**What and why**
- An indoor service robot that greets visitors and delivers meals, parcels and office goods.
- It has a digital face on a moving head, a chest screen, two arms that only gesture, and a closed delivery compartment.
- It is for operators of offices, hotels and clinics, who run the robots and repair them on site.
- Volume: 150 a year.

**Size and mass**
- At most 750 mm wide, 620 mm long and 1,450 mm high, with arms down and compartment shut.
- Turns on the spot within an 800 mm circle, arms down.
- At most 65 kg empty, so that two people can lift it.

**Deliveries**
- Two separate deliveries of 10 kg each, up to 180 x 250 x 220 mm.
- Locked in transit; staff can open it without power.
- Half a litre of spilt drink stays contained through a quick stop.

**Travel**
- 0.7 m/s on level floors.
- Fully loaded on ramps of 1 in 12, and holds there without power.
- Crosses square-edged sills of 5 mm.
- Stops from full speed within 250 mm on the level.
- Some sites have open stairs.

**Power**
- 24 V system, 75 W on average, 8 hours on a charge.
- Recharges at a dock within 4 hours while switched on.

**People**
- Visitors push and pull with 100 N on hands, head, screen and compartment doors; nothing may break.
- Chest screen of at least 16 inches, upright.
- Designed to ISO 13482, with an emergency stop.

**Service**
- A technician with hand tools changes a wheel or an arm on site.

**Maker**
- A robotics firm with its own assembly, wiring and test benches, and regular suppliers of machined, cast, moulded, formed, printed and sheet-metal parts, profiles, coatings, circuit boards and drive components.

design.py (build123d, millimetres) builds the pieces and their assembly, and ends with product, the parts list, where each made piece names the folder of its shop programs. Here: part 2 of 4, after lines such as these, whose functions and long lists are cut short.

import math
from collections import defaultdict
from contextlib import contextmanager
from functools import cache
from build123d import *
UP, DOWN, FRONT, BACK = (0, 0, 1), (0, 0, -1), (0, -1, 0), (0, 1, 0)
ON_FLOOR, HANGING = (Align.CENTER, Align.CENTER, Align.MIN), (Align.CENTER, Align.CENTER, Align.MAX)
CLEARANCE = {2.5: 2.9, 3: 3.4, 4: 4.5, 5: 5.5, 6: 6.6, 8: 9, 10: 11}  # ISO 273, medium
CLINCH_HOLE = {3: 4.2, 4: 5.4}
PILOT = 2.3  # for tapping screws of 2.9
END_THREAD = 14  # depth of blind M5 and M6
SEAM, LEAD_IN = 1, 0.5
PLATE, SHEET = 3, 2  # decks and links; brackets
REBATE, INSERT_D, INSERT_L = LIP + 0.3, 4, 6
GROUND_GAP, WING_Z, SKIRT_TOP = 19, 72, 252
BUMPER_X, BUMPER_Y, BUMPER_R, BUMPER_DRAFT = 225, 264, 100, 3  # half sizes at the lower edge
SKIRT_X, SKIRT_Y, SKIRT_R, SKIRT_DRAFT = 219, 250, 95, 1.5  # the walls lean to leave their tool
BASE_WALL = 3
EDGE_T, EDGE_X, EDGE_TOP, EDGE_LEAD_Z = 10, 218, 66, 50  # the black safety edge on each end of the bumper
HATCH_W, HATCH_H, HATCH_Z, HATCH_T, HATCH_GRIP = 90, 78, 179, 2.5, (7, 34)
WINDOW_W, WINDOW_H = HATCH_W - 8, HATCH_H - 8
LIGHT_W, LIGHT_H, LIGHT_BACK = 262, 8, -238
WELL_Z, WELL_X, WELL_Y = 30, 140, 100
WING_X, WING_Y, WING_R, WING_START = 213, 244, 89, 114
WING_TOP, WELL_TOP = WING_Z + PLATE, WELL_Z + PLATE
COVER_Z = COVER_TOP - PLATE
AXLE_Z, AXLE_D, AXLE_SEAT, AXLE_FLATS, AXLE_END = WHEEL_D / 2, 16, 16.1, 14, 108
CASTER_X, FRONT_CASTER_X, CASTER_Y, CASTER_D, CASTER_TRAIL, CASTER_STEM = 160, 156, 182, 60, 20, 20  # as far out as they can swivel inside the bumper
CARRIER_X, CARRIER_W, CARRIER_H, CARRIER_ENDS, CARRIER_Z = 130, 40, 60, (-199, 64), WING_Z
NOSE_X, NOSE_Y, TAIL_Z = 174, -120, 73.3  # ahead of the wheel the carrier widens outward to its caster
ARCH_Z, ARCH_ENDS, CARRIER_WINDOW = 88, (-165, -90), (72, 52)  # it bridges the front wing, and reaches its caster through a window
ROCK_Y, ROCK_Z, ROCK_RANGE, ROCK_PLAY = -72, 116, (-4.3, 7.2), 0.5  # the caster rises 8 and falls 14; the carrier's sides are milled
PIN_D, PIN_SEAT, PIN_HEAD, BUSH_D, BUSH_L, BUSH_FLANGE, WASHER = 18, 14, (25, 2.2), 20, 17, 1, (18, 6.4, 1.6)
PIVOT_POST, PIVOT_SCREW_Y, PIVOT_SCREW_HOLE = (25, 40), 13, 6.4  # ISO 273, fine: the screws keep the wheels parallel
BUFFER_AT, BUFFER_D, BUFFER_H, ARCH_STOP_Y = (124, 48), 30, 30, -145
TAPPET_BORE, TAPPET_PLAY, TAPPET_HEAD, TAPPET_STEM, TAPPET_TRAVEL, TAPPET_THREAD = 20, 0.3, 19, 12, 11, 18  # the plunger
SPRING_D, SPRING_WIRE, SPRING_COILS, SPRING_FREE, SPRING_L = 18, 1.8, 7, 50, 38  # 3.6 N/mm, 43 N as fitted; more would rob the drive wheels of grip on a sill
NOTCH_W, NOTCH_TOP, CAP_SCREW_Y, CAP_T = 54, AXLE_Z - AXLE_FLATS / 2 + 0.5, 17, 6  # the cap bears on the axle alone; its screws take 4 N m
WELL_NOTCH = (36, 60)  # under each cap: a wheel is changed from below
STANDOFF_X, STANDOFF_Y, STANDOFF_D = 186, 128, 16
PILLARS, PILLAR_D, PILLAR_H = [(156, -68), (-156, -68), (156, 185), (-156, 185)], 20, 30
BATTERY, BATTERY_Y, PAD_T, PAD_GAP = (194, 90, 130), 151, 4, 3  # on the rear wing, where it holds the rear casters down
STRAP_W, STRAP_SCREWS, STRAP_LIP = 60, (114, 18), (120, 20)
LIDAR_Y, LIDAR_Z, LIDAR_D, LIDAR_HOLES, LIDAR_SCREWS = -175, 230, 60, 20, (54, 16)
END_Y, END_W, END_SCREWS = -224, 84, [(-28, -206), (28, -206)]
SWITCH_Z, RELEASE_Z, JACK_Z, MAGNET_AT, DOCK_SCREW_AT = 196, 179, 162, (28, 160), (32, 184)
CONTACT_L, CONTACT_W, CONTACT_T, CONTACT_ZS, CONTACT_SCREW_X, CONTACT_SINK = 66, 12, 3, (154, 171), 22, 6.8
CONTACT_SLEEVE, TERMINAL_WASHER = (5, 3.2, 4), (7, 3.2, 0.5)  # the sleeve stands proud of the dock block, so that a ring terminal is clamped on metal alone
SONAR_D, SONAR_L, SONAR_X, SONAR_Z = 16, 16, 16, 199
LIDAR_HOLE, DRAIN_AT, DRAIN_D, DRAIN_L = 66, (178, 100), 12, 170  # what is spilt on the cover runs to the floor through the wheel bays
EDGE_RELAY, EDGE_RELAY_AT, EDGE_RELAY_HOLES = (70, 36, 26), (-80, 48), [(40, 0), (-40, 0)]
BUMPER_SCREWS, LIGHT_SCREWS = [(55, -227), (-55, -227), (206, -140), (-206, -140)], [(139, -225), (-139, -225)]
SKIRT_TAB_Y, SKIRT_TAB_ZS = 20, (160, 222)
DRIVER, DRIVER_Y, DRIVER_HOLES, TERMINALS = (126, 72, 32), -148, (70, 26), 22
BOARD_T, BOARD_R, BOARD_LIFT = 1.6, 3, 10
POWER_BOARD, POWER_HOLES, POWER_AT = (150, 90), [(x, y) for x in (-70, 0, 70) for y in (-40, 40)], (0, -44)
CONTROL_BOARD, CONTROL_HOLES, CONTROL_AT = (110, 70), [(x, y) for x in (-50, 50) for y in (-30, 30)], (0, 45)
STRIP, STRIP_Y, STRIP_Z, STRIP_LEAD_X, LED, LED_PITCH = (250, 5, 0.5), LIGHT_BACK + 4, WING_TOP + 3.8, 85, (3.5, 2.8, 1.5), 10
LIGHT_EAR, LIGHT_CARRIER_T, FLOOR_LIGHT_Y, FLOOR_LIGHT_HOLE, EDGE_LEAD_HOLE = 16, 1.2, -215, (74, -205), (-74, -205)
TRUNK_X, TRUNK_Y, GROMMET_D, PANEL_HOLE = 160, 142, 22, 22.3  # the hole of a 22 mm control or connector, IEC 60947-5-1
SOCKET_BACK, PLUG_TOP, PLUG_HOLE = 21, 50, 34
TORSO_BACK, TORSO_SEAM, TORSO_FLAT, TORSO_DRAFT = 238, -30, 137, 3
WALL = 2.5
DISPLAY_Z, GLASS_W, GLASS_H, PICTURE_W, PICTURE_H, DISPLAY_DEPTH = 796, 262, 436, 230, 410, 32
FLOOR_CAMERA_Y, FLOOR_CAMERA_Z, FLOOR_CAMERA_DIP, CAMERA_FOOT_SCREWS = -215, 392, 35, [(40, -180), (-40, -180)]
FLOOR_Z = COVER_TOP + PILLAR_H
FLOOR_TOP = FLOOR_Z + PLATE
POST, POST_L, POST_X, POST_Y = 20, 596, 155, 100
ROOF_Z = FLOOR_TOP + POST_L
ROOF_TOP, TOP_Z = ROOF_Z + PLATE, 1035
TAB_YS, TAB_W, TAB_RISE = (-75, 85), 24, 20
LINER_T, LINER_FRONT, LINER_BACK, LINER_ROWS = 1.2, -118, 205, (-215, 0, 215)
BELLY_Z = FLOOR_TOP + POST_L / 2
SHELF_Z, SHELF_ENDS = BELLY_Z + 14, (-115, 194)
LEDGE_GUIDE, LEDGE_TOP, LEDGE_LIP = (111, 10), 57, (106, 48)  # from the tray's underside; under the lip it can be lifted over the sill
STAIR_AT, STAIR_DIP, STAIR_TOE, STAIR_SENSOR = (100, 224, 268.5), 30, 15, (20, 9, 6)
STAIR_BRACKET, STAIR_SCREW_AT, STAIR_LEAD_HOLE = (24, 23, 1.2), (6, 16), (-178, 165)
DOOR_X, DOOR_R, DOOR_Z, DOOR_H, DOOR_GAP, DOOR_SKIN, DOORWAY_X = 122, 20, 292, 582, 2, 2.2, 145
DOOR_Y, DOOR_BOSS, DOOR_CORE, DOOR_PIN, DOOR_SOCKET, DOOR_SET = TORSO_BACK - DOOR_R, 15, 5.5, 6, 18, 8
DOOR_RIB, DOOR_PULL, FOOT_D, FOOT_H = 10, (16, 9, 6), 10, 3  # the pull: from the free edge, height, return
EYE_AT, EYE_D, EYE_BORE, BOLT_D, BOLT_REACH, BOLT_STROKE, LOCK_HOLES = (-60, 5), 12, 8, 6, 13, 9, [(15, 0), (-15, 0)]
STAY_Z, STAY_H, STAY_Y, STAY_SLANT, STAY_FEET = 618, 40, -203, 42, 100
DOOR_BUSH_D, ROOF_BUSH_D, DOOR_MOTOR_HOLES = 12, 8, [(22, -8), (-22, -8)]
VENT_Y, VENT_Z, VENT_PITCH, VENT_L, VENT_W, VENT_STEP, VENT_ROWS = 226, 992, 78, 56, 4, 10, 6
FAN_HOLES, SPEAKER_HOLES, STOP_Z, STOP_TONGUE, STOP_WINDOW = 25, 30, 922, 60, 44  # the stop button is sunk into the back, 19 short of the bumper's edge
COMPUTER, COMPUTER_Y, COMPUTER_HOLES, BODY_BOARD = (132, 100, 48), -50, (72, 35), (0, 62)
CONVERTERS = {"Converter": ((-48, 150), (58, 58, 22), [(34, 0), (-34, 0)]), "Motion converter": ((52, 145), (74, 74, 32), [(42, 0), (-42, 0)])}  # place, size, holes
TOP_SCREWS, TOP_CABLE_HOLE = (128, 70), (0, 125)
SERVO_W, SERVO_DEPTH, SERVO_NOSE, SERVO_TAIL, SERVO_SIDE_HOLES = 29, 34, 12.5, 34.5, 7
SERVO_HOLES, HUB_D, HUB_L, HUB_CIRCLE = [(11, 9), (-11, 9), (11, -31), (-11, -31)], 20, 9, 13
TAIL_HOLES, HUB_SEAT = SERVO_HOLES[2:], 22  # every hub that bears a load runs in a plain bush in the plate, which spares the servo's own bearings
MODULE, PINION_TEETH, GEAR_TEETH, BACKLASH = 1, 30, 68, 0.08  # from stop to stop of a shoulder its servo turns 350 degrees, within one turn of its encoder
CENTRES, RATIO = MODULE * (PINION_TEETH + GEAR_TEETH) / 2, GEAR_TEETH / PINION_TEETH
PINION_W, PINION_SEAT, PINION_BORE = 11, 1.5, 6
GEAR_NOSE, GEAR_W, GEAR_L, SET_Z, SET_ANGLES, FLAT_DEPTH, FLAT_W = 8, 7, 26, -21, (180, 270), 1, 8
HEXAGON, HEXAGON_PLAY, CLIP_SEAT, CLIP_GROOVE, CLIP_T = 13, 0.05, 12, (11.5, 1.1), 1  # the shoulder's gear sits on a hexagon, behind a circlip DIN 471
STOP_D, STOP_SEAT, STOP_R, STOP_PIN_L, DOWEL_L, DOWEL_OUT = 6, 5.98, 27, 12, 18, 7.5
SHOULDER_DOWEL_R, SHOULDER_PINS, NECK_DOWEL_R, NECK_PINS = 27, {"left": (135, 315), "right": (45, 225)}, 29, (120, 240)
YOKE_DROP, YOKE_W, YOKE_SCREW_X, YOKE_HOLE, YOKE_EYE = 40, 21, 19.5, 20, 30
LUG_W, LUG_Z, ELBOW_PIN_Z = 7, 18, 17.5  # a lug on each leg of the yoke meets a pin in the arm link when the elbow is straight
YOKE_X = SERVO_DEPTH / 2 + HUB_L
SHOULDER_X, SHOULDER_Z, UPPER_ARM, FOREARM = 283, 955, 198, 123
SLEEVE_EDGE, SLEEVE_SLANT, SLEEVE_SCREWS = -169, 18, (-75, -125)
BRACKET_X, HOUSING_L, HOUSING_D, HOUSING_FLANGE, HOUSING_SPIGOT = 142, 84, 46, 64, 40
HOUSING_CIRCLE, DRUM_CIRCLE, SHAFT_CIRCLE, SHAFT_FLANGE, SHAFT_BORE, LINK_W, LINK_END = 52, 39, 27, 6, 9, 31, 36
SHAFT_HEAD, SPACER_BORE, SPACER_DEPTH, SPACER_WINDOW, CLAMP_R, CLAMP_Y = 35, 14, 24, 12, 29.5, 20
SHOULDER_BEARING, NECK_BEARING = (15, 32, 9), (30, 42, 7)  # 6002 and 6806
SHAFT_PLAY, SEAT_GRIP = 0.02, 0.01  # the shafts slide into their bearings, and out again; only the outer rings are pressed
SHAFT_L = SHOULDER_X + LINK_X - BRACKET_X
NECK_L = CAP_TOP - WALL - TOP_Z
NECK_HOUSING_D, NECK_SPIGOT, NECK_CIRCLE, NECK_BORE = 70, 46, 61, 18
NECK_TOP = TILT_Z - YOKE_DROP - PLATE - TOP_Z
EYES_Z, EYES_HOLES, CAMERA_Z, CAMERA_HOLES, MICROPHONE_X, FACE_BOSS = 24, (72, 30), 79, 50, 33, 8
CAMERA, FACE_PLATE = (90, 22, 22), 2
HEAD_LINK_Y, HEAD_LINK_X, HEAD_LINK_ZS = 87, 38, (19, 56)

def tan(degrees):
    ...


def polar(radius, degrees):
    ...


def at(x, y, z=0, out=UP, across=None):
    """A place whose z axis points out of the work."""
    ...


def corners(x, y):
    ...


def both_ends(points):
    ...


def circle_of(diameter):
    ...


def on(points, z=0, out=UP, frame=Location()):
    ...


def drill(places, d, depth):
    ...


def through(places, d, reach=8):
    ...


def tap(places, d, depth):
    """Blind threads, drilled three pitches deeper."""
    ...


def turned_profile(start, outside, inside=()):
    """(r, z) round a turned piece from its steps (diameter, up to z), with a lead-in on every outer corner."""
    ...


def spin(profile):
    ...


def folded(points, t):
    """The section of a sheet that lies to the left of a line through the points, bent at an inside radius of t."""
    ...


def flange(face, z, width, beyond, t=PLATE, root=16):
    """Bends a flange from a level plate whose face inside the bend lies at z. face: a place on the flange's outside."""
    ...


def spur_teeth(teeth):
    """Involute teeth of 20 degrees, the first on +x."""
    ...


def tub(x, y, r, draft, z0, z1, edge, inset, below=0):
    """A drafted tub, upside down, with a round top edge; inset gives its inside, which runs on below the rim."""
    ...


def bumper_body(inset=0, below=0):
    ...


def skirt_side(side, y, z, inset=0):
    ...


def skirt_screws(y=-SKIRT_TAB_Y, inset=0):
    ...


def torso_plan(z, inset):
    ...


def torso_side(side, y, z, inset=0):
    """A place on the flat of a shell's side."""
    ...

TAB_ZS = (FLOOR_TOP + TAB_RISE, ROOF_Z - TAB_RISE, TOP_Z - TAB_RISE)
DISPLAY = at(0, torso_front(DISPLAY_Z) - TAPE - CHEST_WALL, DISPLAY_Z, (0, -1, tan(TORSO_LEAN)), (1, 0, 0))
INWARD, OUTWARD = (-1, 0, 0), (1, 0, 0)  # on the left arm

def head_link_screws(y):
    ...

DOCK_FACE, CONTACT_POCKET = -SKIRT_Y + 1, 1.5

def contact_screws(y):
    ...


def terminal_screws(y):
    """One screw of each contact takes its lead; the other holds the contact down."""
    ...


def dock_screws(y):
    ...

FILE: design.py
def sonar_places():
    return [at(side * SONAR_X, DOCK_FACE, SONAR_Z, FRONT) for side in (1, -1)]


def make_dock_block():
    """Drawn at the front; it goes in at the back."""
    with BuildPart() as block:
        with BuildSketch(Plane.XZ.offset(-END_Y)):
            with Locations((0, HATCH_Z)):
                RectangleRounded(WINDOW_W - 1.5, WINDOW_H - 1.5, 5.5)
        extrude(amount=END_Y - DOCK_FACE)
        with BuildSketch(Plane.XZ.offset(-END_Y)):
            with Locations((0, HATCH_Z)):
                RectangleRounded(WINDOW_W - 6.5, WINDOW_H - 6.5, 3)
            with Locations(*[(side * (DOCK_SCREW_AT[0] + 2), DOCK_SCREW_AT[1]) for side in (1, -1)]):
                RectangleRounded(12, 8, 3, mode=Mode.SUBTRACT)
        extrude(amount=END_Y - DOCK_FACE - 5, mode=Mode.SUBTRACT)
        with BuildSketch(Plane.XZ.offset(-DOCK_FACE)):
            with Locations(*[(0, z) for z in CONTACT_ZS]):
                SlotOverall(CONTACT_L + 0.6, CONTACT_W + 0.6)
        extrude(amount=-CONTACT_POCKET, mode=Mode.SUBTRACT)
        through(contact_screws(DOCK_FACE), CLEARANCE[3])
        through(terminal_screws(DOCK_FACE), CLEARANCE[CONTACT_SLEEVE[0]])
        through(sonar_places(), SONAR_D)
        drill(dock_screws(END_Y), PILOT, 10)
    return block.part


# ---------------------------------------------------------------- Base, inside

STANDOFFS, TRUNKS = corners(STANDOFF_X, STANDOFF_Y), [(TRUNK_X, TRUNK_Y), (-TRUNK_X, TRUNK_Y)]
PIVOT_X = CARRIER_X - CARRIER_W / 2 - BUSH_FLANGE  # the posts' outer faces
LEAD_HOLES = both_ends([EDGE_LEAD_HOLE]) + [FLOOR_LIGHT_HOLE]


def around(centre, points):
    return [(centre[0] + x, centre[1] + y) for x, y in points]


def both_sides(*points):
    return [(side * x, y) for side in (1, -1) for x, y in points]


PIVOT_SCREWS = both_sides(*around((PIVOT_X - PIVOT_POST[0] / 2, ROCK_Y), both_ends([(0, PIVOT_SCREW_Y)])))
STRAP_BOLTS, DRIVER_BOLTS = around((0, BATTERY_Y), corners(*STRAP_SCREWS)), around((0, DRIVER_Y), corners(*DRIVER_HOLES))
EDGE_RELAY_BOLTS, DRAINS = around(EDGE_RELAY_AT, [(y, x) for x, y in EDGE_RELAY_HOLES]), corners(*DRAIN_AT)
CHASSIS_NUTS = on(STRAP_BOLTS + both_ends(END_SCREWS) + DRIVER_BOLTS, WING_Z, DOWN) + on(both_ends(BUMPER_SCREWS), WING_TOP) + on(EDGE_RELAY_BOLTS, WELL_Z, DOWN)
WELL_STANDOFFS = on(around(POWER_AT, POWER_HOLES) + around(CONTROL_AT, CONTROL_HOLES), WELL_Z)


def make_chassis():
    """A well for the boards and the wheel units, between two raised wings."""
    half = [(WELL_Y + PLATE, WELL_Z), (WELL_Y + PLATE, WING_Z), (WING_Y + 1, WING_Z)]
    with BuildPart() as chassis:
        extrude(Plane.YZ * folded([(-y, z) for y, z in half[::-1]] + half, PLATE), WING_X + 1, both=True)
        with BuildSketch():
            RectangleRounded(2 * WING_X, 2 * WING_Y, WING_R)
            with GridLocations(2 * (WELL_X + 50), 0, 2, 1):
                RectangleRounded(100, 2 * WING_START, 4, mode=Mode.SUBTRACT)
            with GridLocations(2 * WELL_X, 0, 2, 1):
                RectangleRounded(2 * WELL_NOTCH[0], WELL_NOTCH[1], 4, mode=Mode.SUBTRACT)
            with Locations(*both_sides(((CARRIER_X - CARRIER_W / 2 + NOSE_X) / 2, -CASTER_Y))):
                RectangleRounded(*CARRIER_WINDOW, 4, mode=Mode.SUBTRACT)
        extrude(amount=WING_TOP + 1, mode=Mode.INTERSECT)
        through(on(PIVOT_SCREWS, WELL_Z), PIVOT_SCREW_HOLE)
        through(on(both_sides(BUFFER_AT), WELL_Z) + on(STANDOFFS, WING_Z), CLEARANCE[6])
        through(on(both_sides((CASTER_X, CASTER_Y)), WING_Z), CLEARANCE[10])
        through(WELL_STANDOFFS, CLINCH_HOLE[3])
        through(CHASSIS_NUTS, CLINCH_HOLE[4])
        through(on(both_ends(LIGHT_SCREWS), WING_Z), 3)
        through(on(LEAD_HOLES, WING_Z), 8)
    return chassis.part


CASTER_THREAD, CARRIER_TOP, BUFFER_TOP = CASTER_STEM + 3, CARRIER_Z + CARRIER_H, WELL_TOP + BUFFER_H
SPRING_SEAT = BUFFER_TOP + TAPPET_HEAD + SPRING_L


def wheel_carrier():
    """The left rocker, at its true height and with the drive axle over the origin."""
    tappet = (BUFFER_AT[0] - CARRIER_X, BUFFER_AT[1])
    with BuildPart() as carrier:
        with BuildSketch(Plane.YZ.offset(-CARRIER_W / 2)):
            for (start, end), top, mode in ((CARRIER_ENDS, CARRIER_TOP, Mode.ADD), (ARCH_ENDS, ARCH_Z, Mode.SUBTRACT), ((0, CARRIER_ENDS[1]), TAIL_Z, Mode.SUBTRACT),
                                            ((-NOTCH_W / 2, NOTCH_W / 2), NOTCH_TOP, Mode.SUBTRACT), ((-AXLE_SEAT / 2, AXLE_SEAT / 2), AXLE_Z + AXLE_FLATS / 2, Mode.SUBTRACT)):
                with Locations((start, CARRIER_Z)):
                    Rectangle(end - start, top - CARRIER_Z, align=Align.MIN, mode=mode)
            with Locations((ROCK_Y, ROCK_Z)):
                Circle(BUSH_D / 2, mode=Mode.SUBTRACT)
        extrude(amount=NOSE_X - CARRIER_X + CARRIER_W / 2)
        with Locations((CARRIER_W / 2, NOSE_Y, CARRIER_Z)):  # room for the wheel
            Box(CARRIER_W, CARRIER_ENDS[1] - NOSE_Y, CARRIER_H, align=Align.MIN, mode=Mode.SUBTRACT)
        chamfer(carrier.edges().filter_by(GeomType.CIRCLE), LEAD_IN)
        drill(on([tappet], TAIL_Z, DOWN), TAPPET_BORE, SPRING_SEAT - TAIL_Z)
        drill(on([tappet], CARRIER_TOP), CLEARANCE[6], CARRIER_TOP - SPRING_SEAT)
        tap(on([(0, CAP_SCREW_Y), (0, -CAP_SCREW_Y)], NOTCH_TOP, DOWN), 6, END_THREAD)
        tap([at(FRONT_CASTER_X - CARRIER_X, -CASTER_Y, CARRIER_Z, DOWN)], 10, CASTER_THREAD)
    return carrier.part


def make_wheel_carrier():
    return wheel_carrier()


def make_right_wheel_carrier():
    with BuildPart() as carrier:
        add(wheel_carrier())
        mirror(about=Plane.YZ, mode=Mode.REPLACE)
    return carrier.part


TAPPET_L = TAPPET_HEAD + SPRING_L - TAPPET_TRAVEL
TAPPET_PROFILE = turned_profile(0, [(TAPPET_BORE - TAPPET_PLAY, TAPPET_HEAD), (TAPPET_STEM, TAPPET_L)])


def make_spring_plunger():
    """It hangs on a screw through the rocker, which is turned until the plunger touches its buffer on a level floor, and is set with threadlocker."""
    with BuildPart() as plunger:
        spin(TAPPET_PROFILE)
        tap([at(0, 0, TAPPET_L)], 6, TAPPET_THREAD)
    return plunger.part


def make_rocker_spring():
    return tube(SPRING_D, SPRING_D - 2 * SPRING_WIRE, SPRING_L)


PIVOT_POST_L = COVER_Z - WELL_TOP
PIVOT_POST_THREADS = on(both_ends([(0, PIVOT_SCREW_Y)]), 0, DOWN) + on(both_ends([(0, PIVOT_SCREW_Y)]), PIVOT_POST_L)
PIVOT_POST_BORE = at(PIVOT_POST[0] / 2, 0, ROCK_Z - WELL_TOP, OUTWARD)


def make_pivot_post():
    """It stands between the well's floor and the cover."""
    with BuildPart() as post:
        Box(*PIVOT_POST, PIVOT_POST_L, align=ON_FLOOR)
        drill([PIVOT_POST_BORE], PIN_SEAT, PIVOT_POST[0])
        chamfer(post.edges().filter_by(GeomType.CIRCLE), LEAD_IN)
        tap(PIVOT_POST_THREADS, 6, END_THREAD)
    return post.part


# From the post's outer face; the screw in its small end draws the shoulder against the post, and the head leaves the rocker its end play
PIN_START, PIN_SPAN = 0.5 - PIVOT_POST[0], CARRIER_W + 2 * BUSH_FLANGE + ROCK_PLAY
PIN_PROFILE = turned_profile(PIN_START, [(PIN_SEAT - SHAFT_PLAY, 0), (PIN_D - SHAFT_PLAY, PIN_SPAN), (PIN_HEAD[0], PIN_SPAN + PIN_HEAD[1])])


def make_pivot_pin():
    with BuildPart() as pin:
        spin(PIN_PROFILE)
        tap([at(0, 0, PIN_START, DOWN)], 6, END_THREAD)
    return pin.part


def make_axle_cap():
    with BuildPart() as cap:
        with BuildSketch():
            RectangleRounded(CARRIER_W - 6, NOTCH_W - 2, 4)
        extrude(amount=CAP_T)
        through(on([(0, CAP_SCREW_Y), (0, -CAP_SCREW_Y)]), CLEARANCE[6])
    return cap.part


STANDOFF_PROFILE = turned_profile(0, [(STANDOFF_D, COVER_Z - WING_TOP)])
PILLAR_PROFILE = turned_profile(0, [(PILLAR_D, PILLAR_H)])


def make_standoff():
    with BuildPart() as standoff:
        spin(STANDOFF_PROFILE)
        tap([at(0, 0, 0, DOWN), at(0, 0, COVER_Z - WING_TOP)], 6, END_THREAD)
    return standoff.part


def make_pillar():
    with BuildPart() as pillar:
        spin(PILLAR_PROFILE)
        drill([at(0, 0, PILLAR_H)], 8, PILLAR_H)
    return pillar.part


def tube(outside, bore, length):
    with BuildPart() as part:
        Cylinder(outside / 2, length, align=ON_FLOOR)
        drill([at(0, 0, length)], bore, length)
    return part.part


def hat(inside, height, reach, width):
    """A strap with two feet on z = 0, open below."""
    half = [(inside / 2, height), (inside / 2, 0), (reach, 0)]
    with BuildPart() as strap:
        extrude(Plane.XZ * folded([(-x, z) for x, z in half[::-1]] + half, SHEET), width / 2, both=True)
        fillet(strap.edges().filter_by(Axis.Z).filter_by(lambda edge: abs(edge.center().X) > reach - 0.1), 4)
    return strap.part


def make_battery_strap():
    """Two lips keep the pack from sliding out at its ends."""
    height = BATTERY[2] + PAD_GAP
    with BuildPart() as strap:
        add(hat(BATTERY[0] + 1, height, STRAP_SCREWS[0] + 8, STRAP_W))
        for side in (1, -1):
            flange(at(0, side * (BATTERY[1] / 2 + 0.5 + SHEET), height - STRAP_LIP[1] / 2, (0, side, 0)), height, STRAP_LIP[0], STRAP_LIP[1] / 2, SHEET)
        through(on(corners(*STRAP_SCREWS)), CLEARANCE[4])
    return strap.part


def make_lidar_bracket():
    """It hangs upside down under the cover."""
    with BuildPart() as bracket:
        add(hat(LIDAR_D + 14, COVER_Z - LIDAR_Z, LIDAR_SCREWS[0] + 8, LIDAR_D - 4))
        through(on(corners(*LIDAR_SCREWS)), CLINCH_HOLE[4])
        through(on(corners(LIDAR_HOLES, LIDAR_HOLES), COVER_Z - LIDAR_Z), CLEARANCE[3])
    return bracket.part


END_HOLES = [(0, JACK_Z), (SONAR_X, SONAR_Z), (-SONAR_X, SONAR_Z)]


def make_end_bracket():
    """At the front it holds the main switch, the brake release and the socket, at the back the dock block."""
    with BuildPart() as bracket:
        extrude(Plane.YZ * folded([(END_Y, HATCH_Z + WINDOW_H / 2), (END_Y, WING_TOP), (END_SCREWS[0][1] + 7, WING_TOP)], SHEET), END_W / 2, both=True)
        fillet(bracket.edges().filter_by(Axis.Y).group_by(Axis.Z)[-1], 5)
        through(on(END_SCREWS, WING_TOP), CLEARANCE[4])
        with BuildSketch(Plane.XZ.offset(-END_Y)):
            with Locations((0, SWITCH_Z), (0, RELEASE_Z)):
                Rectangle(19.2, 12.9)
        extrude(amount=5, both=True, mode=Mode.SUBTRACT)
        through([at(x, END_Y, z, FRONT) for x, z in END_HOLES], 8.1)
        through(dock_screws(END_Y), 3.2)
    return bracket.part


def light_ears():
    """A bar inside the skirt, with an ear at each end."""
    x, y = LIGHT_SCREWS[0]
    front = STRIP_Y - 2 - LIGHT_EAR / 2
    with BuildSketch() as ears:
        with Locations((0, front)):
            Rectangle(2 * x, LIGHT_BACK - front, align=(Align.CENTER, Align.MIN))
        with Locations(*both_sides((x, front))):
            RectangleRounded(LIGHT_EAR, y + LIGHT_EAR / 2 - front, LIGHT_EAR / 2 - 1, align=(Align.CENTER, Align.MIN))
    return ears.sketch


def make_light_guide():
    with BuildPart() as guide:
        with BuildSketch():
            RectangleRounded(2 * SKIRT_X + 2, 2 * SKIRT_Y + 2, SKIRT_R + 1)
            with Locations((0, LIGHT_BACK)):
                Rectangle(LIGHT_W, 30, align=(Align.CENTER, Align.MAX), mode=Mode.INTERSECT)
            add(light_ears())
        extrude(amount=LIGHT_H)
        through(on(LIGHT_SCREWS), CLEARANCE[3], LIGHT_H)
    return guide.part


def make_light_carrier():
    """It lies on the guide, and its flange holds the strip with the LEDs toward the guide's inner edge."""
    t, top = LIGHT_CARRIER_T, WING_TOP + LIGHT_H
    with BuildPart() as carrier:
        extrude(Plane.XY.offset(top) * light_ears(), t, dir=UP)
        extrude(Plane.YZ * folded([(LIGHT_BACK - 2, top), (STRIP_Y, top), (STRIP_Y, WING_TOP + 0.5)], t), STRIP[0] / 2 + 2, both=True)
        with BuildSketch(Plane.XZ.offset(-STRIP_Y)):  # for the strip's lead
            SlotCenterPoint((STRIP_LEAD_X, WING_TOP), (STRIP_LEAD_X, STRIP_Z), 4.5)
        extrude(amount=2 * t, both=True, mode=Mode.SUBTRACT)
        through(on(LIGHT_SCREWS, top), CLEARANCE[3])
    return carrier.part


def make_charge_contact():
    with BuildPart() as contact:
        with BuildSketch():
            SlotOverall(CONTACT_L, CONTACT_W)
        extrude(amount=-CONTACT_T)
        with Locations((CONTACT_SCREW_X, 0), (-CONTACT_SCREW_X, 0)):
            CounterSinkHole(CLEARANCE[3] / 2, CONTACT_SINK / 2, counter_sink_angle=90)
    return contact.part


SKIRT_TAB_HOLES = skirt_screws(SKIRT_TAB_Y, BASE_WALL) + skirt_screws(-SKIRT_TAB_Y, BASE_WALL)


def make_base_cover():
    with BuildPart() as cover:
        with BuildSketch(Plane.XY.offset(COVER_Z)):
            RectangleRounded(2 * SKIRT_X - 36, 2 * SKIRT_Y - 28, SKIRT_R - 16)
        extrude(amount=PLATE)
        for side in (1, -1):
            flange(skirt_side(side, 0, SKIRT_TAB_ZS[0], BASE_WALL), COVER_Z, 2 * SKIRT_TAB_Y + 24, 12)
        through(on(PIVOT_SCREWS, COVER_Z), PIVOT_SCREW_HOLE)
        through(on(STANDOFFS, COVER_Z), CLEARANCE[6])
        through(on(PILLARS, COVER_Z), CLEARANCE[8])
        through(on(around((0, LIDAR_Y), corners(*LIDAR_SCREWS)), COVER_Z), CLEARANCE[4])
        through([at(0, LIDAR_Y, COVER_Z)], LIDAR_HOLE)
        through(on(DRAINS, COVER_Z), DRAIN_D)
        through(on(TRUNKS, COVER_Z), PANEL_HOLE)
        through(SKIRT_TAB_HOLES, CLINCH_HOLE[4], 4)
    return cover.part


def bare_board(size, holes):
    with BuildPart() as board:
        with BuildSketch():
            RectangleRounded(*size, BOARD_R)
        extrude(amount=BOARD_T)
        through(on(holes), 3.2)
    return board.part


def make_power_board():
    return bare_board(POWER_BOARD, POWER_HOLES)


def make_control_board():
    return bare_board(CONTROL_BOARD, CONTROL_HOLES)


# ---------------------------------------------------------------- Frame and belly

POSTS, PIVOTS = corners(POST_X, POST_Y), [(DOOR_X, DOOR_Y), (-DOOR_X, DOOR_Y)]


def shell_tabs(z, inset=WALL):
    return [torso_side(side, y, z, inset) for side in (1, -1) for y in TAB_YS]


def deck(z, inset, tab_z, front=None):
    """A plate inside the shells, with four tabs for their screws."""
    with BuildPart() as plate:
        extrude(torso_plan(z, WALL + inset), PLATE, dir=UP)
        if front:
            split(bisect_by=Plane((0, front, 0), z_dir=BACK))
        for face in shell_tabs(tab_z):
            flange(face, z + PLATE * (tab_z > z), TAB_W, 10)
        through(shell_tabs(tab_z), CLINCH_HOLE[4], 4)
    return plate.part


def door_sill(z):
    with BuildSketch(Plane.XY.offset(z)) as sill:
        with Locations((0, TORSO_BACK - WALL - 1.5)):
            RectangleRounded(2 * TORSO_FLAT + 4, 50, 4, align=(Align.CENTER, Align.MAX))
    extrude(sill.sketch, PLATE)


# Each stands over the middle of a sensor's face, on the deck's underside; y points the way that it looks
STAIR_FEET = [end * Pos(side * STAIR_AT[0], STAIR_AT[1], FLOOR_Z) * Rot(0, 0, -side * STAIR_TOE) for end in (Rot(0, 0, 180), Location()) for side in (1, -1)]
STAIR_BACK = at(0, 0, STAIR_AT[2] - FLOOR_Z, (0, 1, -tan(STAIR_DIP)), (1, 0, 0)) * Pos(0, 0, -STAIR_SENSOR[2])
STAIR_HOLES = on(both_sides((STAIR_SCREW_AT[0], -STAIR_SCREW_AT[1])), -STAIR_BRACKET[2], DOWN)
STAIR_SCREWS = [foot * hole for foot in STAIR_FEET for hole in STAIR_HOLES]


def make_stair_bracket():
    width, length, t = STAIR_BRACKET
    seat = Vector(*tuple(STAIR_BACK.position)[1:])
    knee, tip = Vector(seat.X - seat.Y * tan(STAIR_DIP), 0), seat - polar(STAIR_SENSOR[1] / 2 + 1, 90 - STAIR_DIP)
    with BuildPart() as bracket:
        extrude(Plane.YZ * folded([tip, knee, (-length, 0)], t), width / 2, both=True)
        fillet(bracket.edges().filter_by(Axis.Z).group_by(Axis.Y)[0], 3)
        through(STAIR_HOLES, CLEARANCE[3], 2)
    return bracket.part


def make_floor_deck():
    with BuildPart() as floor:
        add(deck(FLOOR_Z, 10, TAB_ZS[0]))
        door_sill(FLOOR_Z)
        through(on(PILLARS, FLOOR_Z), CLEARANCE[8])
        through(on(POSTS, FLOOR_Z), CLEARANCE[5])
        through(on(TRUNKS, FLOOR_Z), PLUG_HOLE)
        through(on(PIVOTS, FLOOR_Z), DOOR_BUSH_D)
        through(on(CAMERA_FOOT_SCREWS, FLOOR_Z), CLINCH_HOLE[4])
        through(STAIR_SCREWS, 3)
        through(on([STAIR_LEAD_HOLE], FLOOR_Z), 8)
    return floor.part


# The camera looks along -z. It sees the floor from 140 ahead of the bumper on, over the robot's whole width: stairs, feet and bags
FLOOR_CAMERA = at(0, FLOOR_CAMERA_Y, FLOOR_CAMERA_Z, (0, 1, tan(FLOOR_CAMERA_DIP)), (-1, 0, 0))
FLOOR_CAMERA_SCREWS = on([(CAMERA_HOLES, 0), (-CAMERA_HOLES, 0)], 0, DOWN, FLOOR_CAMERA)


def make_camera_bracket():
    top, knee = (tuple((FLOOR_CAMERA * Pos(0, y, FACE_PLATE)).position)[1:] for y in (17, -24))
    with BuildPart() as bracket:
        extrude(Plane.YZ * folded([top, knee, (knee[0], FLOOR_TOP), (CAMERA_FOOT_SCREWS[0][1] + 10, FLOOR_TOP)], SHEET), CAMERA_HOLES + 8, both=True)
        with BuildSketch(Plane(FLOOR_CAMERA)):
            RectangleRounded(CAMERA[0] + 1, CAMERA[1] + 1, 3)
        extrude(amount=8, mode=Mode.SUBTRACT)
        through(FLOOR_CAMERA_SCREWS, CLEARANCE[3])
        through(on(CAMERA_FOOT_SCREWS, FLOOR_TOP), CLEARANCE[4])
    return bracket.part


VESA = on(corners(50, 50), -DISPLAY_DEPTH, frame=DISPLAY)  # VESA MIS-D 100
DOOR_MOTOR_SCREWS = [point for pivot in PIVOTS for point in around(pivot, DOOR_MOTOR_HOLES)]
DOOR_STOP = at(0, TORSO_BACK - DOOR_RIB - FOOT_H, DOOR_Z + DOOR_H - 6, BACK)  # both leaves shut against its rubber foot
COMPUTER_SCREWS = around((0, COMPUTER_Y), corners(*COMPUTER_HOLES))
CONVERTER_SCREWS = [point for centre, _, holes in CONVERTERS.values() for point in around(centre, holes)]
LOCKS = both_sides(*around(PIVOTS[0], [EYE_AT]))
LOCK_SCREWS = [point for lock in LOCKS for point in around(lock, LOCK_HOLES)]

def make_roof_deck():
    with BuildPart() as roof:
        add(deck(ROOF_Z, 10, TAB_ZS[1], front=-155))
        door_sill(ROOF_Z)
        with BuildSketch(Plane.XY.offset(ROOF_Z)):  # relief for the door stop's bend
            with Locations((0, DOOR_STOP.position.Y - 4 * PLATE)):
                Rectangle(TAB_W + 2 * PLATE, 30, align=(Align.CENTER, Align.MIN))
        extrude(amount=PLATE, mode=Mode.SUBTRACT)
        flange(DOOR_STOP, ROOF_Z, TAB_W, 10)
        flange(DISPLAY * Pos(0, 0, -DISPLAY_DEPTH), ROOF_Z, 140, 62)
        through(VESA + on(COMPUTER_SCREWS + CONVERTER_SCREWS, ROOF_Z), CLEARANCE[4], 4)
        through(on(POSTS, ROOF_Z), CLEARANCE[5])
        through(on(TRUNKS, ROOF_Z), GROMMET_D)
        through(on(PIVOTS, ROOF_Z), ROOF_BUSH_D)
        through(on(LOCKS, ROOF_Z), BOLT_D + 0.5)
        through(on(DOOR_MOTOR_SCREWS, ROOF_Z), CLINCH_HOLE[4])
        through(on(around(BODY_BOARD, CONTROL_HOLES) + LOCK_SCREWS, ROOF_Z), CLINCH_HOLE[3])
    return roof.part


NECK = at(0, 0, TOP_Z, UP, BACK)  # x points to the pinion
VENTS = at(0, VENT_Y, VENT_Z, BACK, (-1, 0, 0))
STOP_PLACE = at(0, VENT_Y, STOP_Z, BACK)
FAN_SCREWS = on(corners(FAN_HOLES, FAN_HOLES), frame=VENTS)
SPEAKER_SCREWS = on([(side * VENT_PITCH + x, 0) for side in (1, -1) for x in (SPEAKER_HOLES, -SPEAKER_HOLES)], frame=VENTS)


def drive_servo(frame):
    """The servo beside a bearing housing, on the same plate."""
    return frame * at(CENTRES, 0, PLATE, DOWN, FRONT)


def servo_holes(servo, holes=SERVO_HOLES):
    through([servo], HUB_SEAT, 4)
    through(on(holes, frame=servo), CLEARANCE[2.5], 4)


def dowel_hole(r):
    """On the inner face of a housing's flange."""
    return at(-r, 0, PLATE, DOWN)


def make_top_deck():
    with BuildPart() as top:
        add(deck(TOP_Z, 16, TAB_ZS[2]))
        flange(VENTS, TOP_Z, 2 * (VENT_PITCH + SPEAKER_HOLES + 10), 34)
        with BuildSketch(Plane(VENTS)):  # a tongue for the stop button
            with Locations((0, STOP_Z - VENT_Z - STOP_WINDOW / 2)):
                RectangleRounded(STOP_TONGUE, VENT_Z - STOP_Z, 6, align=(Align.CENTER, Align.MIN))
        extrude(amount=-PLATE)
        through([STOP_PLACE], PANEL_HOLE, 4)
        through([NECK], NECK_SPIGOT + 0.2)
        through([NECK * dowel_hole(NECK_DOWEL_R)], STOP_D)
        through(on(circle_of(NECK_CIRCLE), TOP_Z) + FAN_SCREWS + SPEAKER_SCREWS, CLEARANCE[3], 4)
        servo_holes(drive_servo(NECK))
        through([VENTS], 57, 4)
        through(on([(VENT_PITCH, 0), (-VENT_PITCH, 0)], frame=VENTS), 46, 4)
        through(on(corners(*TOP_SCREWS), TOP_Z), CLEARANCE[4])
        through(on([TOP_CABLE_HOLE], TOP_Z), GROMMET_D)
    return top.part


def post_section():
    """20 x 20 profile, slot 6."""
    slot = [(3.1, 11), (3.1, 8.2), (5.5, 8.2), (5.5, 6.6), (2.8, 3.9)]
    with BuildSketch() as section:
        RectangleRounded(POST, POST, 1.5)
        with PolarLocations(0, 4):
            Polygon(*slot[::-1], *[(-x, y) for x, y in slot], align=None, mode=Mode.SUBTRACT)
        Circle(2.1, mode=Mode.SUBTRACT)
    return section.sketch


def make_frame_post():
    with BuildPart() as post:
        extrude(post_section(), POST_L)
        drill([at(0, 0, 0, DOWN), at(0, 0, POST_L)], 5, END_THREAD)
    return post.part


LINER_X = POST_X - POST / 2


def liner_screws(side, x, rows):
    return [at(side * x, y, z, (-side, 0, 0), UP) for y in (POST_Y, -POST_Y) for z in rows]


def make_liner_half():
    """About the belly's middle height; turned over, it is the other half."""
    with BuildPart() as liner:
        extrude(folded([(SEAM / 2 + LINER_T, LINER_FRONT - 14), (SEAM / 2 + LINER_T, LINER_FRONT), (LINER_X, LINER_FRONT), (LINER_X, LINER_BACK)], LINER_T), POST_L / 2 - SEAM, both=True)
        through(liner_screws(1, LINER_X, LINER_ROWS), CLEARANCE[4])
    return liner.part


def make_shelf():
    """Its slots are open below: it is hung on its four screws before they are tightened."""
    x, middle, depth = LINER_X - LINER_T, sum(SHELF_ENDS) / 2, SHELF_ENDS[1] - SHELF_ENDS[0]
    with BuildPart() as shelf:
        with Locations((0, middle, SHELF_Z)):
            Box(2 * x - 4 * SHEET, depth - 4 * SHEET, SHEET, align=ON_FLOOR)
        for side, y in zip((-1, 1), SHELF_ENDS):
            flange(at(side * x, middle, BELLY_Z, (side, 0, 0)), SHELF_Z, depth - 6 * SHEET, 8, SHEET)
            flange(at(0, y, BELLY_Z, (0, side, 0)), SHELF_Z, 2 * x - 6 * SHEET, 2, SHEET)
        with BuildSketch(Plane.YZ):
            for y in (POST_Y, -POST_Y):
                SlotCenterPoint((y, BELLY_Z - 8), (y, BELLY_Z), CLEARANCE[4])
        extrude(amount=LINER_X, both=True, mode=Mode.SUBTRACT)
    return shelf.part


def make_drip_ledge():
    """Taped to the liner, about the middle of a tray's underside: its roof sheds a spill into the tray, and its lower flange guides the tray."""
    x = LINER_X - LINER_T
    with BuildPart() as ledge:
        extrude(Plane.XZ * folded([LEDGE_GUIDE, (x, LEDGE_GUIDE[1]), (x, LEDGE_TOP), LEDGE_LIP], LINER_T), (SHELF_ENDS[1] - SHELF_ENDS[0]) / 2, both=True)
    return ledge.part


def stay_screws(lift):
    return [at(side * (POST_X + POST / 2 + lift), -POST_Y, STAY_Z, (side, 0, 0), UP) for side in (1, -1)]


def make_display_stay():
    """It backs the display's lower end against a push; sliding it in the posts' slots sets its rubber feet on the sloping case."""
    x, y = POST_X + POST / 2, STAY_Y + PLATE
    half = [(x, 12 - POST_Y), (x, y + STAY_SLANT), (x - STAY_SLANT, y)]
    with BuildPart() as stay:
        extrude(Plane.XY.offset(STAY_Z) * folded(half + [(-x, y) for x, y in half[::-1]], PLATE), STAY_H / 2, both=True)
        fillet(stay.edges().filter_by(Axis.X).group_by(Axis.Y)[-1], 4)
        through(stay_screws(0), CLEARANCE[4])
    return stay.part


def door_section():
    """About its pivot: a flat skin that rolls round the hinge, a hollow boss, two ribs, a finger pull, and an eye for the lock's bolt."""
    reach = DOOR_X - DOOR_GAP / 2
    with BuildSketch() as section:
        Circle(DOOR_R)
        Circle(DOOR_R - DOOR_SKIN, mode=Mode.SUBTRACT)
        Polygon((0, 0), polar(2 * DOOR_R, 20), (0, 2 * DOOR_R), align=None, mode=Mode.INTERSECT)
        with Locations((0, DOOR_R)):
            Rectangle(reach, DOOR_SKIN, align=Align.MAX)
        with Locations((DOOR_SKIN - reach, DOOR_R), (-reach / 2, DOOR_R)):
            Rectangle(DOOR_SKIN, DOOR_RIB, align=Align.MAX)
        with Locations((DOOR_PULL[0] - reach, DOOR_R + DOOR_PULL[1])):
            Rectangle(DOOR_SKIN, DOOR_PULL[1] + 1, align=(Align.MIN, Align.MAX))
            RectangleRounded(DOOR_PULL[2], DOOR_SKIN + 0.4, 1, align=(Align.MIN, Align.CENTER))
        Rectangle(3, DOOR_R - 1, align=(Align.CENTER, Align.MIN))
        Circle(DOOR_BOSS / 2)
        Circle(DOOR_CORE / 2, mode=Mode.SUBTRACT)
        with Locations(EYE_AT):
            Circle(EYE_D / 2)
            Circle(EYE_BORE / 2, mode=Mode.SUBTRACT)
    return section.sketch


DOOR_ENDS, DOOR_LEAD_IN = [at(0, 0, DOOR_H / 2), at(0, 0, -DOOR_H / 2, DOWN)], 1


def door_set_screws(x):
    return [at(x, 0, end * (DOOR_H / 2 - DOOR_SET), (1, 0, 0)) for end in (1, -1)]


def make_door_leaf():
    """Alike at both ends: turned over, it is the other leaf."""
    with BuildPart() as leaf:
        extrude(door_section(), DOOR_H / 2, both=True, dir=UP)
        drill(DOOR_ENDS, DOOR_PIN, DOOR_SOCKET)
        with Locations(*DOOR_ENDS):
            Cone(DOOR_PIN / 2, DOOR_PIN / 2 + DOOR_LEAD_IN, DOOR_LEAD_IN, align=HANGING, mode=Mode.SUBTRACT)
        drill(door_set_screws(DOOR_BOSS), 4, DOOR_BOSS)
    return leaf.part


DOOR_BUSH_HEAD, DOOR_BUSH_BORE = 16, 6.1
DOOR_BUSH_PROFILE = turned_profile(-PLATE - 1, [(DOOR_BUSH_D + 0.08, 0), (DOOR_BUSH_HEAD, DOOR_Z - FLOOR_TOP)], [(DOOR_BUSH_BORE, DOOR_Z - FLOOR_TOP)])


def make_door_bush():
    with BuildPart() as bush:
        spin(DOOR_BUSH_PROFILE)
    return bush.part


# ---------------------------------------------------------------- Shoulders, neck and links

SHOULDER = at(BRACKET_X, 0, SHOULDER_Z, (1, 0, 0), BACK)  # z outward, x to the pinion


def make_shoulder_bracket():
    with BuildPart() as bracket:
        extrude(Plane.XZ * folded([(TOP_SCREWS[0] - 9, TOP_Z - PLATE), (BRACKET_X, TOP_Z - PLATE), (BRACKET_X, ROOF_TOP), (POST_X + 12, ROOF_TOP)], PLATE), POST_Y + 10, both=True)
        through(on([(POST_X, POST_Y), (POST_X, -POST_Y)], ROOF_TOP), CLEARANCE[5], 4)
        through(on([(TOP_SCREWS[0], TOP_SCREWS[1]), (TOP_SCREWS[0], -TOP_SCREWS[1])], TOP_Z), CLINCH_HOLE[4], 4)
        through([SHOULDER], HOUSING_SPIGOT + 0.2)
        through([SHOULDER * dowel_hole(SHOULDER_DOWEL_R)], STOP_D)
        through(on(circle_of(HOUSING_CIRCLE), frame=SHOULDER), CLEARANCE[4])
        servo_holes(drive_servo(SHOULDER))
        with BuildSketch(Plane(SHOULDER)):  # to lighten it, and to let leads through
            with Locations((-70, 0)):
                RectangleRounded(50, 100, 12)
            with Locations((60, 44), (60, -44)):
                SlotOverall(76, 26)
        extrude(amount=4, both=True, mode=Mode.SUBTRACT)
    return bracket.part


def bearing_seats(bearing, length):
    """M7 seats at both ends; the shoulders touch the outer rings only."""
    _, outside, width = bearing
    return [(outside - SEAT_GRIP, width), (outside - 4, length - width), (outside - SEAT_GRIP, length)]


HOUSING_PROFILE = turned_profile(0, [(HOUSING_SPIGOT, PLATE), (HOUSING_FLANGE, PLATE + 8), (HOUSING_D, HOUSING_L)], bearing_seats(SHOULDER_BEARING, HOUSING_L))
NECK_HOUSING_PROFILE = turned_profile(0, [(NECK_SPIGOT, PLATE), (NECK_HOUSING_D, NECK_L)], bearing_seats(NECK_BEARING, NECK_L))
HOUSING_THREAD, DOWEL_DEPTH = 9, 8


def make_shoulder_housing():
    with BuildPart() as housing:
        spin(HOUSING_PROFILE)
        drill(on(circle_of(HOUSING_CIRCLE), PLATE, DOWN), 4, 8)
        drill([dowel_hole(SHOULDER_DOWEL_R)], STOP_SEAT, DOWEL_DEPTH)
        tap(on(circle_of(DRUM_CIRCLE), HOUSING_L), 3, HOUSING_THREAD)
    return housing.part


def make_neck_housing():
    with BuildPart() as housing:
        spin(NECK_HOUSING_PROFILE)
        tap(on(circle_of(NECK_CIRCLE), PLATE, DOWN) + on(circle_of(NECK_CIRCLE), NECK_L), 3, HOUSING_THREAD)
        with Locations(dowel_hole(NECK_DOWEL_R) * at(0, 0, -DOWEL_DEPTH - 1, DOWN)):
            Cylinder(STOP_SEAT / 2, DOWEL_DEPTH + 1, align=HANGING, mode=Mode.SUBTRACT)
            Cone(STOP_SEAT / 2, 0, STOP_SEAT / 2 * tan(31), align=ON_FLOOR, mode=Mode.SUBTRACT)
    return housing.part


SHAFT_START, SHOULDER_START, SHAFT_SPIGOT, HEXAGON_END = -GEAR_L - 2, -GEAR_L - 3.5, 14, 0.5 - GEAR_NOSE
SHAFT_PROFILE = turned_profile(SHOULDER_START, [(CLIP_SEAT, 0.5 - GEAR_L), (SHOULDER_BEARING[0] - SHAFT_PLAY, HOUSING_L), (19, SHAFT_L - SHAFT_FLANGE), (SHAFT_HEAD, SHAFT_L), (SHAFT_SPIGOT, SHAFT_L + PLATE)],
                               [(SHAFT_BORE, SHAFT_L + PLATE)])
NECK_SHAFT_PROFILE = turned_profile(SHAFT_START, [(NECK_BEARING[0] - SHAFT_PLAY, NECK_L), (33, NECK_TOP - SHAFT_FLANGE), (49, NECK_TOP)], [(NECK_BORE, NECK_TOP)])


FLANGE_HOLES = on(circle_of(SHAFT_CIRCLE) + both_ends([(SHAFT_CIRCLE / 2, 0)]), SHAFT_L)  # four for the link, two for the cup


def set_screws(r, count=2):
    return [at(*tuple(polar(r, a))[:2], SET_Z, polar(1, a), UP) for a in SET_ANGLES[:count]]


def hexagon(flats):
    """One flat faces the first set screw."""
    with BuildSketch() as section:
        RegularPolygon(flats / 2, 6, major_radius=False, rotation=SET_ANGLES[0] + 30)
    return section.sketch


def shaft_flats(d):
    """Sunk flats: their ends keep the shaft in its gear against a pull."""
    with Locations(*set_screws(d / 2 - FLAT_DEPTH)):
        Box(FLAT_W, d, 5, align=ON_FLOOR, mode=Mode.SUBTRACT)


def make_shoulder_shaft():
    """Its hexagon takes the 38 N m of a pull against the end stops, and the circlip a pull along the axis."""
    with BuildPart() as shaft:
        spin(SHAFT_PROFILE)
        with BuildSketch(Plane.XY.offset(HEXAGON_END)):
            Circle(SHOULDER_BEARING[0])
            add(hexagon(HEXAGON - HEXAGON_PLAY), mode=Mode.SUBTRACT)
        extrude(amount=SHOULDER_START - HEXAGON_END, mode=Mode.SUBTRACT)
        with BuildSketch(Plane.XY.offset(-GEAR_L)):
            Circle(CLIP_SEAT)
            Circle(CLIP_GROOVE[0] / 2, mode=Mode.SUBTRACT)
        extrude(amount=-CLIP_GROOVE[1], mode=Mode.SUBTRACT)
        drill(FLANGE_HOLES, 3, SHAFT_FLANGE)
    return shaft.part


def make_neck_shaft():
    with BuildPart() as shaft:
        spin(NECK_SHAFT_PROFILE)
        shaft_flats(NECK_BEARING[0])
        drill(on([(0, YOKE_SCREW_X), (0, -YOKE_SCREW_X)], NECK_TOP), 4, SHAFT_FLANGE)
    return shaft.part


GEAR_HUB = 16  # over the bore


def gear_profile(bore, core=None):
    """The nose bears on the inner ring of the bearing. core: the smaller bore behind the nose, for the broach."""
    return turned_profile(-GEAR_L, [(bore + GEAR_HUB, -GEAR_NOSE - GEAR_W), (MODULE * (GEAR_TEETH + 2), -GEAR_NOSE), (bore + 4, 0)], [(core, -GEAR_NOSE)] * bool(core) + [(bore, 0)])


def pin_holes(angles, z=-GEAR_NOSE):
    return on([tuple(polar(STOP_R, a))[:2] for a in angles], z)


def stop_angle(dowel_r):
    """Between a gear's pin and the dowel when they touch."""
    return math.degrees(math.acos((STOP_R ** 2 + dowel_r ** 2 - STOP_D ** 2) / (2 * STOP_R * dowel_r)))


def gear_wheel(bore, pins, flats=None):
    with BuildPart() as wheel:
        spin(gear_profile(bore, flats))
        extrude(spur_teeth(GEAR_TEETH), GEAR_L + 1, both=True, mode=Mode.INTERSECT)
        if flats:
            extrude(Pos(0, 0, -GEAR_NOSE) * hexagon(flats), GEAR_L, dir=DOWN, mode=Mode.SUBTRACT)
        drill(set_screws((bore + GEAR_HUB) / 2, 1 if flats else 2), 5, GEAR_HUB / 2 + 2)
        drill(pin_holes(pins), STOP_SEAT, GEAR_W)
    return wheel.part


def make_shoulder_gear():
    """It has the pin holes of both sides. Its nose centres it, and its set screw only takes up the hexagon's play."""
    return gear_wheel(SHOULDER_BEARING[0], SHOULDER_PINS["left"] + SHOULDER_PINS["right"], HEXAGON)


def make_neck_gear():
    return gear_wheel(NECK_BEARING[0], NECK_PINS)


PINION_PROFILE = turned_profile(0, [(MODULE * (PINION_TEETH + 2), PINION_W)], [(HUB_D + 0.05, PINION_SEAT), (PINION_BORE, PINION_W)])


def make_pinion():
    """A recess centres it on the servo's hub."""
    with BuildPart() as pinion:
        spin(PINION_PROFILE)
        extrude(spur_teeth(PINION_TEETH), PINION_W + 1, both=True, mode=Mode.INTERSECT)
        drill(on(circle_of(HUB_CIRCLE), PINION_W), CLEARANCE[2.5], PINION_W)
    return pinion.part


def make_arm_link():
    """Flat: the shoulder at the origin, the elbow below it on -y. Two of them, with the spacer above and the servo below, make a frame that bears a pull from the side."""
    with BuildPart() as link:
        with BuildSketch():
            SlotCenterPoint((0, -UPPER_ARM / 2), (0, 0), LINK_W)
            Circle(LINK_END / 2)
            with Locations((0, -UPPER_ARM)):
                Circle(LINK_END / 2)
        extrude(amount=PLATE)
        through([Location()], SHAFT_SPIGOT + 0.2)
        through(on(circle_of(SHAFT_CIRCLE)), CLEARANCE[3])
        through(on([(0, z) for z in SLEEVE_SCREWS]), CLINCH_HOLE[3])
        servo_holes(Pos(0, -UPPER_ARM) * Rot(0, 0, 180), TAIL_HOLES)
        through([at(0, ELBOW_PIN_Z - UPPER_ARM)], STOP_D)
    return link.part


SPACER_PROFILE, SPACER_POINT = turned_profile(0, [(SHAFT_HEAD, SERVO_DEPTH)]), SPACER_BORE / 2 * tan(31)
SPACER_EXIT = at(0, -SHAFT_HEAD / 2, SERVO_DEPTH / 2, FRONT)


def make_arm_spacer():
    """The elbow's lead comes in along its axis and leaves downward; the dome's screw goes into its closed end."""
    with BuildPart() as spacer:
        spin(SPACER_PROFILE)
        drill([at(0, 0, 0, DOWN)], SPACER_BORE, SPACER_DEPTH)
        with Locations((0, 0, SPACER_DEPTH)):
            Cone(SPACER_BORE / 2, 0, SPACER_POINT, align=ON_FLOOR, mode=Mode.SUBTRACT)
        drill([SPACER_EXIT], SPACER_WINDOW, SHAFT_HEAD / 2)
        drill(on(circle_of(SHAFT_CIRCLE), SERVO_DEPTH), CLEARANCE[3], SERVO_DEPTH)
        drill([at(0, 0, SERVO_DEPTH)], 3, SERVO_DEPTH - SPACER_DEPTH)
    return spacer.part


def make_forearm_plate():
    """Two of them clamp the forearm's floor out to its walls."""
    with BuildPart() as plate:
        with BuildSketch() as outline:
            Circle(CLAMP_R)
            Rectangle(3 * CLAMP_R, 2 * CLAMP_Y, mode=Mode.INTERSECT)
            fillet(outline.vertices().filter_by(lambda vertex: abs(vertex.Y) > 1), 4)
        extrude(amount=PLATE)
        through(on([(YOKE_SCREW_X, 0), (-YOKE_SCREW_X, 0)]), CLEARANCE[3])
    return plate.part


TILT_SERVO = at(SERVO_DEPTH / 2, 0, 0, (1, 0, 0), FRONT)


def head_link():
    """About the tilt axis' middle: it carries one hub of the servo in a bush, and its flange lies on two bosses in the nape."""
    x = SERVO_DEPTH / 2
    with BuildPart() as link:
        extrude(folded([(HEAD_LINK_X + 9, HEAD_LINK_Y), (x, HEAD_LINK_Y), (x, -20)], PLATE), 70, both=True, dir=UP)
        with BuildSketch(Plane.YZ) as outline:
            Polygon((-19, -16), (19, -16), (44, 10), (HEAD_LINK_Y + 9, 10), (HEAD_LINK_Y + 9, 65), (44, 65), (19, 40), (-19, 40), align=None)
            fillet(outline.vertices(), 6)
        extrude(amount=60, mode=Mode.INTERSECT)
        through(head_link_screws(HEAD_LINK_Y), CLEARANCE[3])
        servo_holes(TILT_SERVO, TAIL_HOLES)
    return link.part


def make_head_link():
    return head_link()


def make_right_head_link():
    with BuildPart() as link:
        add(head_link())
        mirror(about=Plane.YZ, mode=Mode.REPLACE)
    return link.part


def yoke_screws(x):
    return [at(side * x, y, z, (side, 0, 0)) for side in (1, -1) for y, z in circle_of(HUB_CIRCLE)]


def make_yoke():
    """About the servo's middle; it grips both hubs."""
    x = YOKE_X + SHEET
    with BuildPart() as yoke:
        extrude(Plane.XZ * folded([(-x, YOKE_DROP), (-x, -YOKE_DROP), (x, -YOKE_DROP), (x, YOKE_DROP)], SHEET), YOKE_W, both=True)
        with BuildSketch(Plane.YZ) as outline:
            SlotCenterPoint((0, -YOKE_DROP), (0, 0), YOKE_W)
            SlotCenterPoint(((YOKE_W - LUG_W) / 2, 0), ((YOKE_W - LUG_W) / 2, LUG_Z), LUG_W)
            fillet(outline.vertices().sort_by_distance((YOKE_W / 2 - LUG_W, YOKE_W / 2))[0], 1.5)
        extrude(amount=x + 1, both=True, mode=Mode.INTERSECT)
        with Locations((0, 0, -YOKE_DROP)):
            Cylinder(YOKE_EYE / 2, SHEET, align=ON_FLOOR)
        through(yoke_screws(x), CLEARANCE[2.5], 4)
        through([at(0, 0, -YOKE_DROP)], YOKE_HOLE)
        through(on([(YOKE_SCREW_X, 0), (-YOKE_SCREW_X, 0)], -YOKE_DROP), CLINCH_HOLE[3])
    return yoke.part


# ---------------------------------------------------------------- Bought parts

def make_screw(kind, d, length):
    """Its origin lies in the face that bears on the work."""
    key = {2.5: 1.5, 3: 2, 4: 2.5, 5: 3, 6: 4, 8: 5}.get(d)
    with BuildPart() as screw:
        if kind == "Button":
            r, top = {2.5: 2.35, 3: 2.85, 4: 3.8, 5: 4.75, 6: 5.25, 8: 7}[d], 0.55 * d
            head = [(r, 0), (r, 0.15 * top), (0.85 * r, 0.55 * top), (0.62 * key + 0.2, top)]
        elif kind == "Cap":
            r, top, key = {3: 2.75, 4: 3.5, 6: 5}[d], d, {3: 2.5, 4: 3, 6: 5}[d]
            head = [(r, 0), (r, 0.9 * d), (r - 0.1 * d, d)]
        elif kind == "Countersunk":
            top, head = 0, [(1.12 * d, 0)]
        elif kind == "Set":
            top, key, head = 0, d / 2, []
        else:
            top, head = 2.4, [(2.75, 0), (2.75, 1.4), (1.8, 2.4)]
        tip = [(0.3, -length), (d / 2, 2.3 - length)] if kind == "Tapping" else [(0.38 * d, -length), (d / 2, 0.12 * d - length)]
        spin([(0, -length), *tip, (d / 2, -0.62 * d * (kind == "Countersunk")), *head, (0, top)])
        with BuildSketch(Plane.XY.offset(top)):
            if key:
                RegularPolygon(key / 2, 6, major_radius=False)
            else:
                Rectangle(3, 0.7)
                Rectangle(0.7, 3)
        extrude(amount=-0.4 * d, mode=Mode.SUBTRACT)
    return screw.part


def make_nut(d, flats, height):
    with BuildPart() as nut:
        with BuildSketch():
            RegularPolygon(flats / 2, 6, major_radius=False)
            Circle(d / 2, mode=Mode.SUBTRACT)
        extrude(amount=height)
    return nut.part


def make_lock_nut(d, flats, height, top):
    with BuildPart() as nut:
        add(make_nut(d, flats, height))
        spin([(d / 2, height), (0.47 * flats, height), (0.4 * flats, top), (d / 2, top)])
    return nut.part


def make_clinch_nut(d):
    r, height = {3: (3.15, 1.5), 4: (3.95, 2)}[d]
    with BuildPart() as nut:
        spin([(d / 2, -0.9), (CLINCH_HOLE[d] / 2, -0.9), (CLINCH_HOLE[d] / 2, 0), (r, 0), (r, height), (d / 2, height)])
    return nut.part


def make_insert():
    with BuildPart() as insert:
        Cylinder(INSERT_D / 2, INSERT_L, align=HANGING)
        drill([Location()], 3, INSERT_L)
    return insert.part


def make_slot_nut():
    """For slot 6, with a sprung ball that keeps it at its height; its origin lies on the post's face."""
    half = [(2.9, -0.6), (2.9, -1.8), (5, -1.8), (5, -3.3), (3.2, -5.2)]
    with BuildPart() as nut:
        with BuildSketch(Plane.YZ.offset(-5)):
            Polygon(*half[::-1], *[(-y, z) for y, z in half], align=None)
        extrude(amount=15)
        with Locations((6, 0, -4.6)):
            Sphere(1.5)
        through([Location()], 4)
    return nut.part


def make_round(start, outside, inside=()):
    with BuildPart() as part:
        spin(turned_profile(start, outside, inside))
    return part.part


def make_bearing_ring(bearing, outer):
    bore, outside, width = bearing
    parting = bore + 0.32 * (outside - bore) + (0.7 if bore > 20 else 0)
    with BuildPart() as ring:
        Cylinder((outside if outer else parting) / 2, width, align=ON_FLOOR)
        drill([at(0, 0, width)], parting + 0.1 if outer else bore, width)
        chamfer(ring.edges().filter_by(GeomType.CIRCLE).group_by(SortBy.RADIUS)[-outer], 0.3)
    return ring.part


def make_flanged_bush(bore, seat, length, head):
    """Its origin lies under the flange."""
    with BuildPart() as bush:
        inside, outside = bore / 2 + 0.02, seat / 2 + 0.04
        spin([(inside, BUSH_FLANGE - length), (outside, BUSH_FLANGE - length), (outside, 0), (head / 2, 0), (head / 2, BUSH_FLANGE), (inside, BUSH_FLANGE)])
    return bush.part


def make_hub_bush(length):
    return tube(HUB_SEAT + 0.08, HUB_D + 0.05, length)


def make_elbow_pin():
    """Its knurled shank is drawn plain, and its flush head left out."""
    with BuildPart() as pin:
        r, grip = STOP_D / 2, STOP_D / 2 + 0.04
        spin([(0, 0), (grip, 0), (grip, PLATE), (r, PLATE), (r, STOP_PIN_L - LEAD_IN), (r - LEAD_IN, STOP_PIN_L), (0, STOP_PIN_L)])
    return pin.part


def make_rubber_buffer():
    with BuildPart() as buffer:
        Cylinder(BUFFER_D / 2, BUFFER_H, align=ON_FLOOR)
        drill([at(0, 0, 0, DOWN)], 6, 7)
    return buffer.part


def make_safety_edge():
    with BuildPart() as edge:
        add(tub(BUMPER_X + EDGE_T, BUMPER_Y + EDGE_T, BUMPER_R + EDGE_T, BUMPER_DRAFT, GROUND_GAP, EDGE_TOP, 6, 0))
        add(bumper_body(), mode=Mode.SUBTRACT)
        Box(2 * EDGE_X, 2 * BUMPER_Y, WING_Z, align=(Align.CENTER, Align.MAX, Align.MIN), mode=Mode.INTERSECT)
    return edge.part
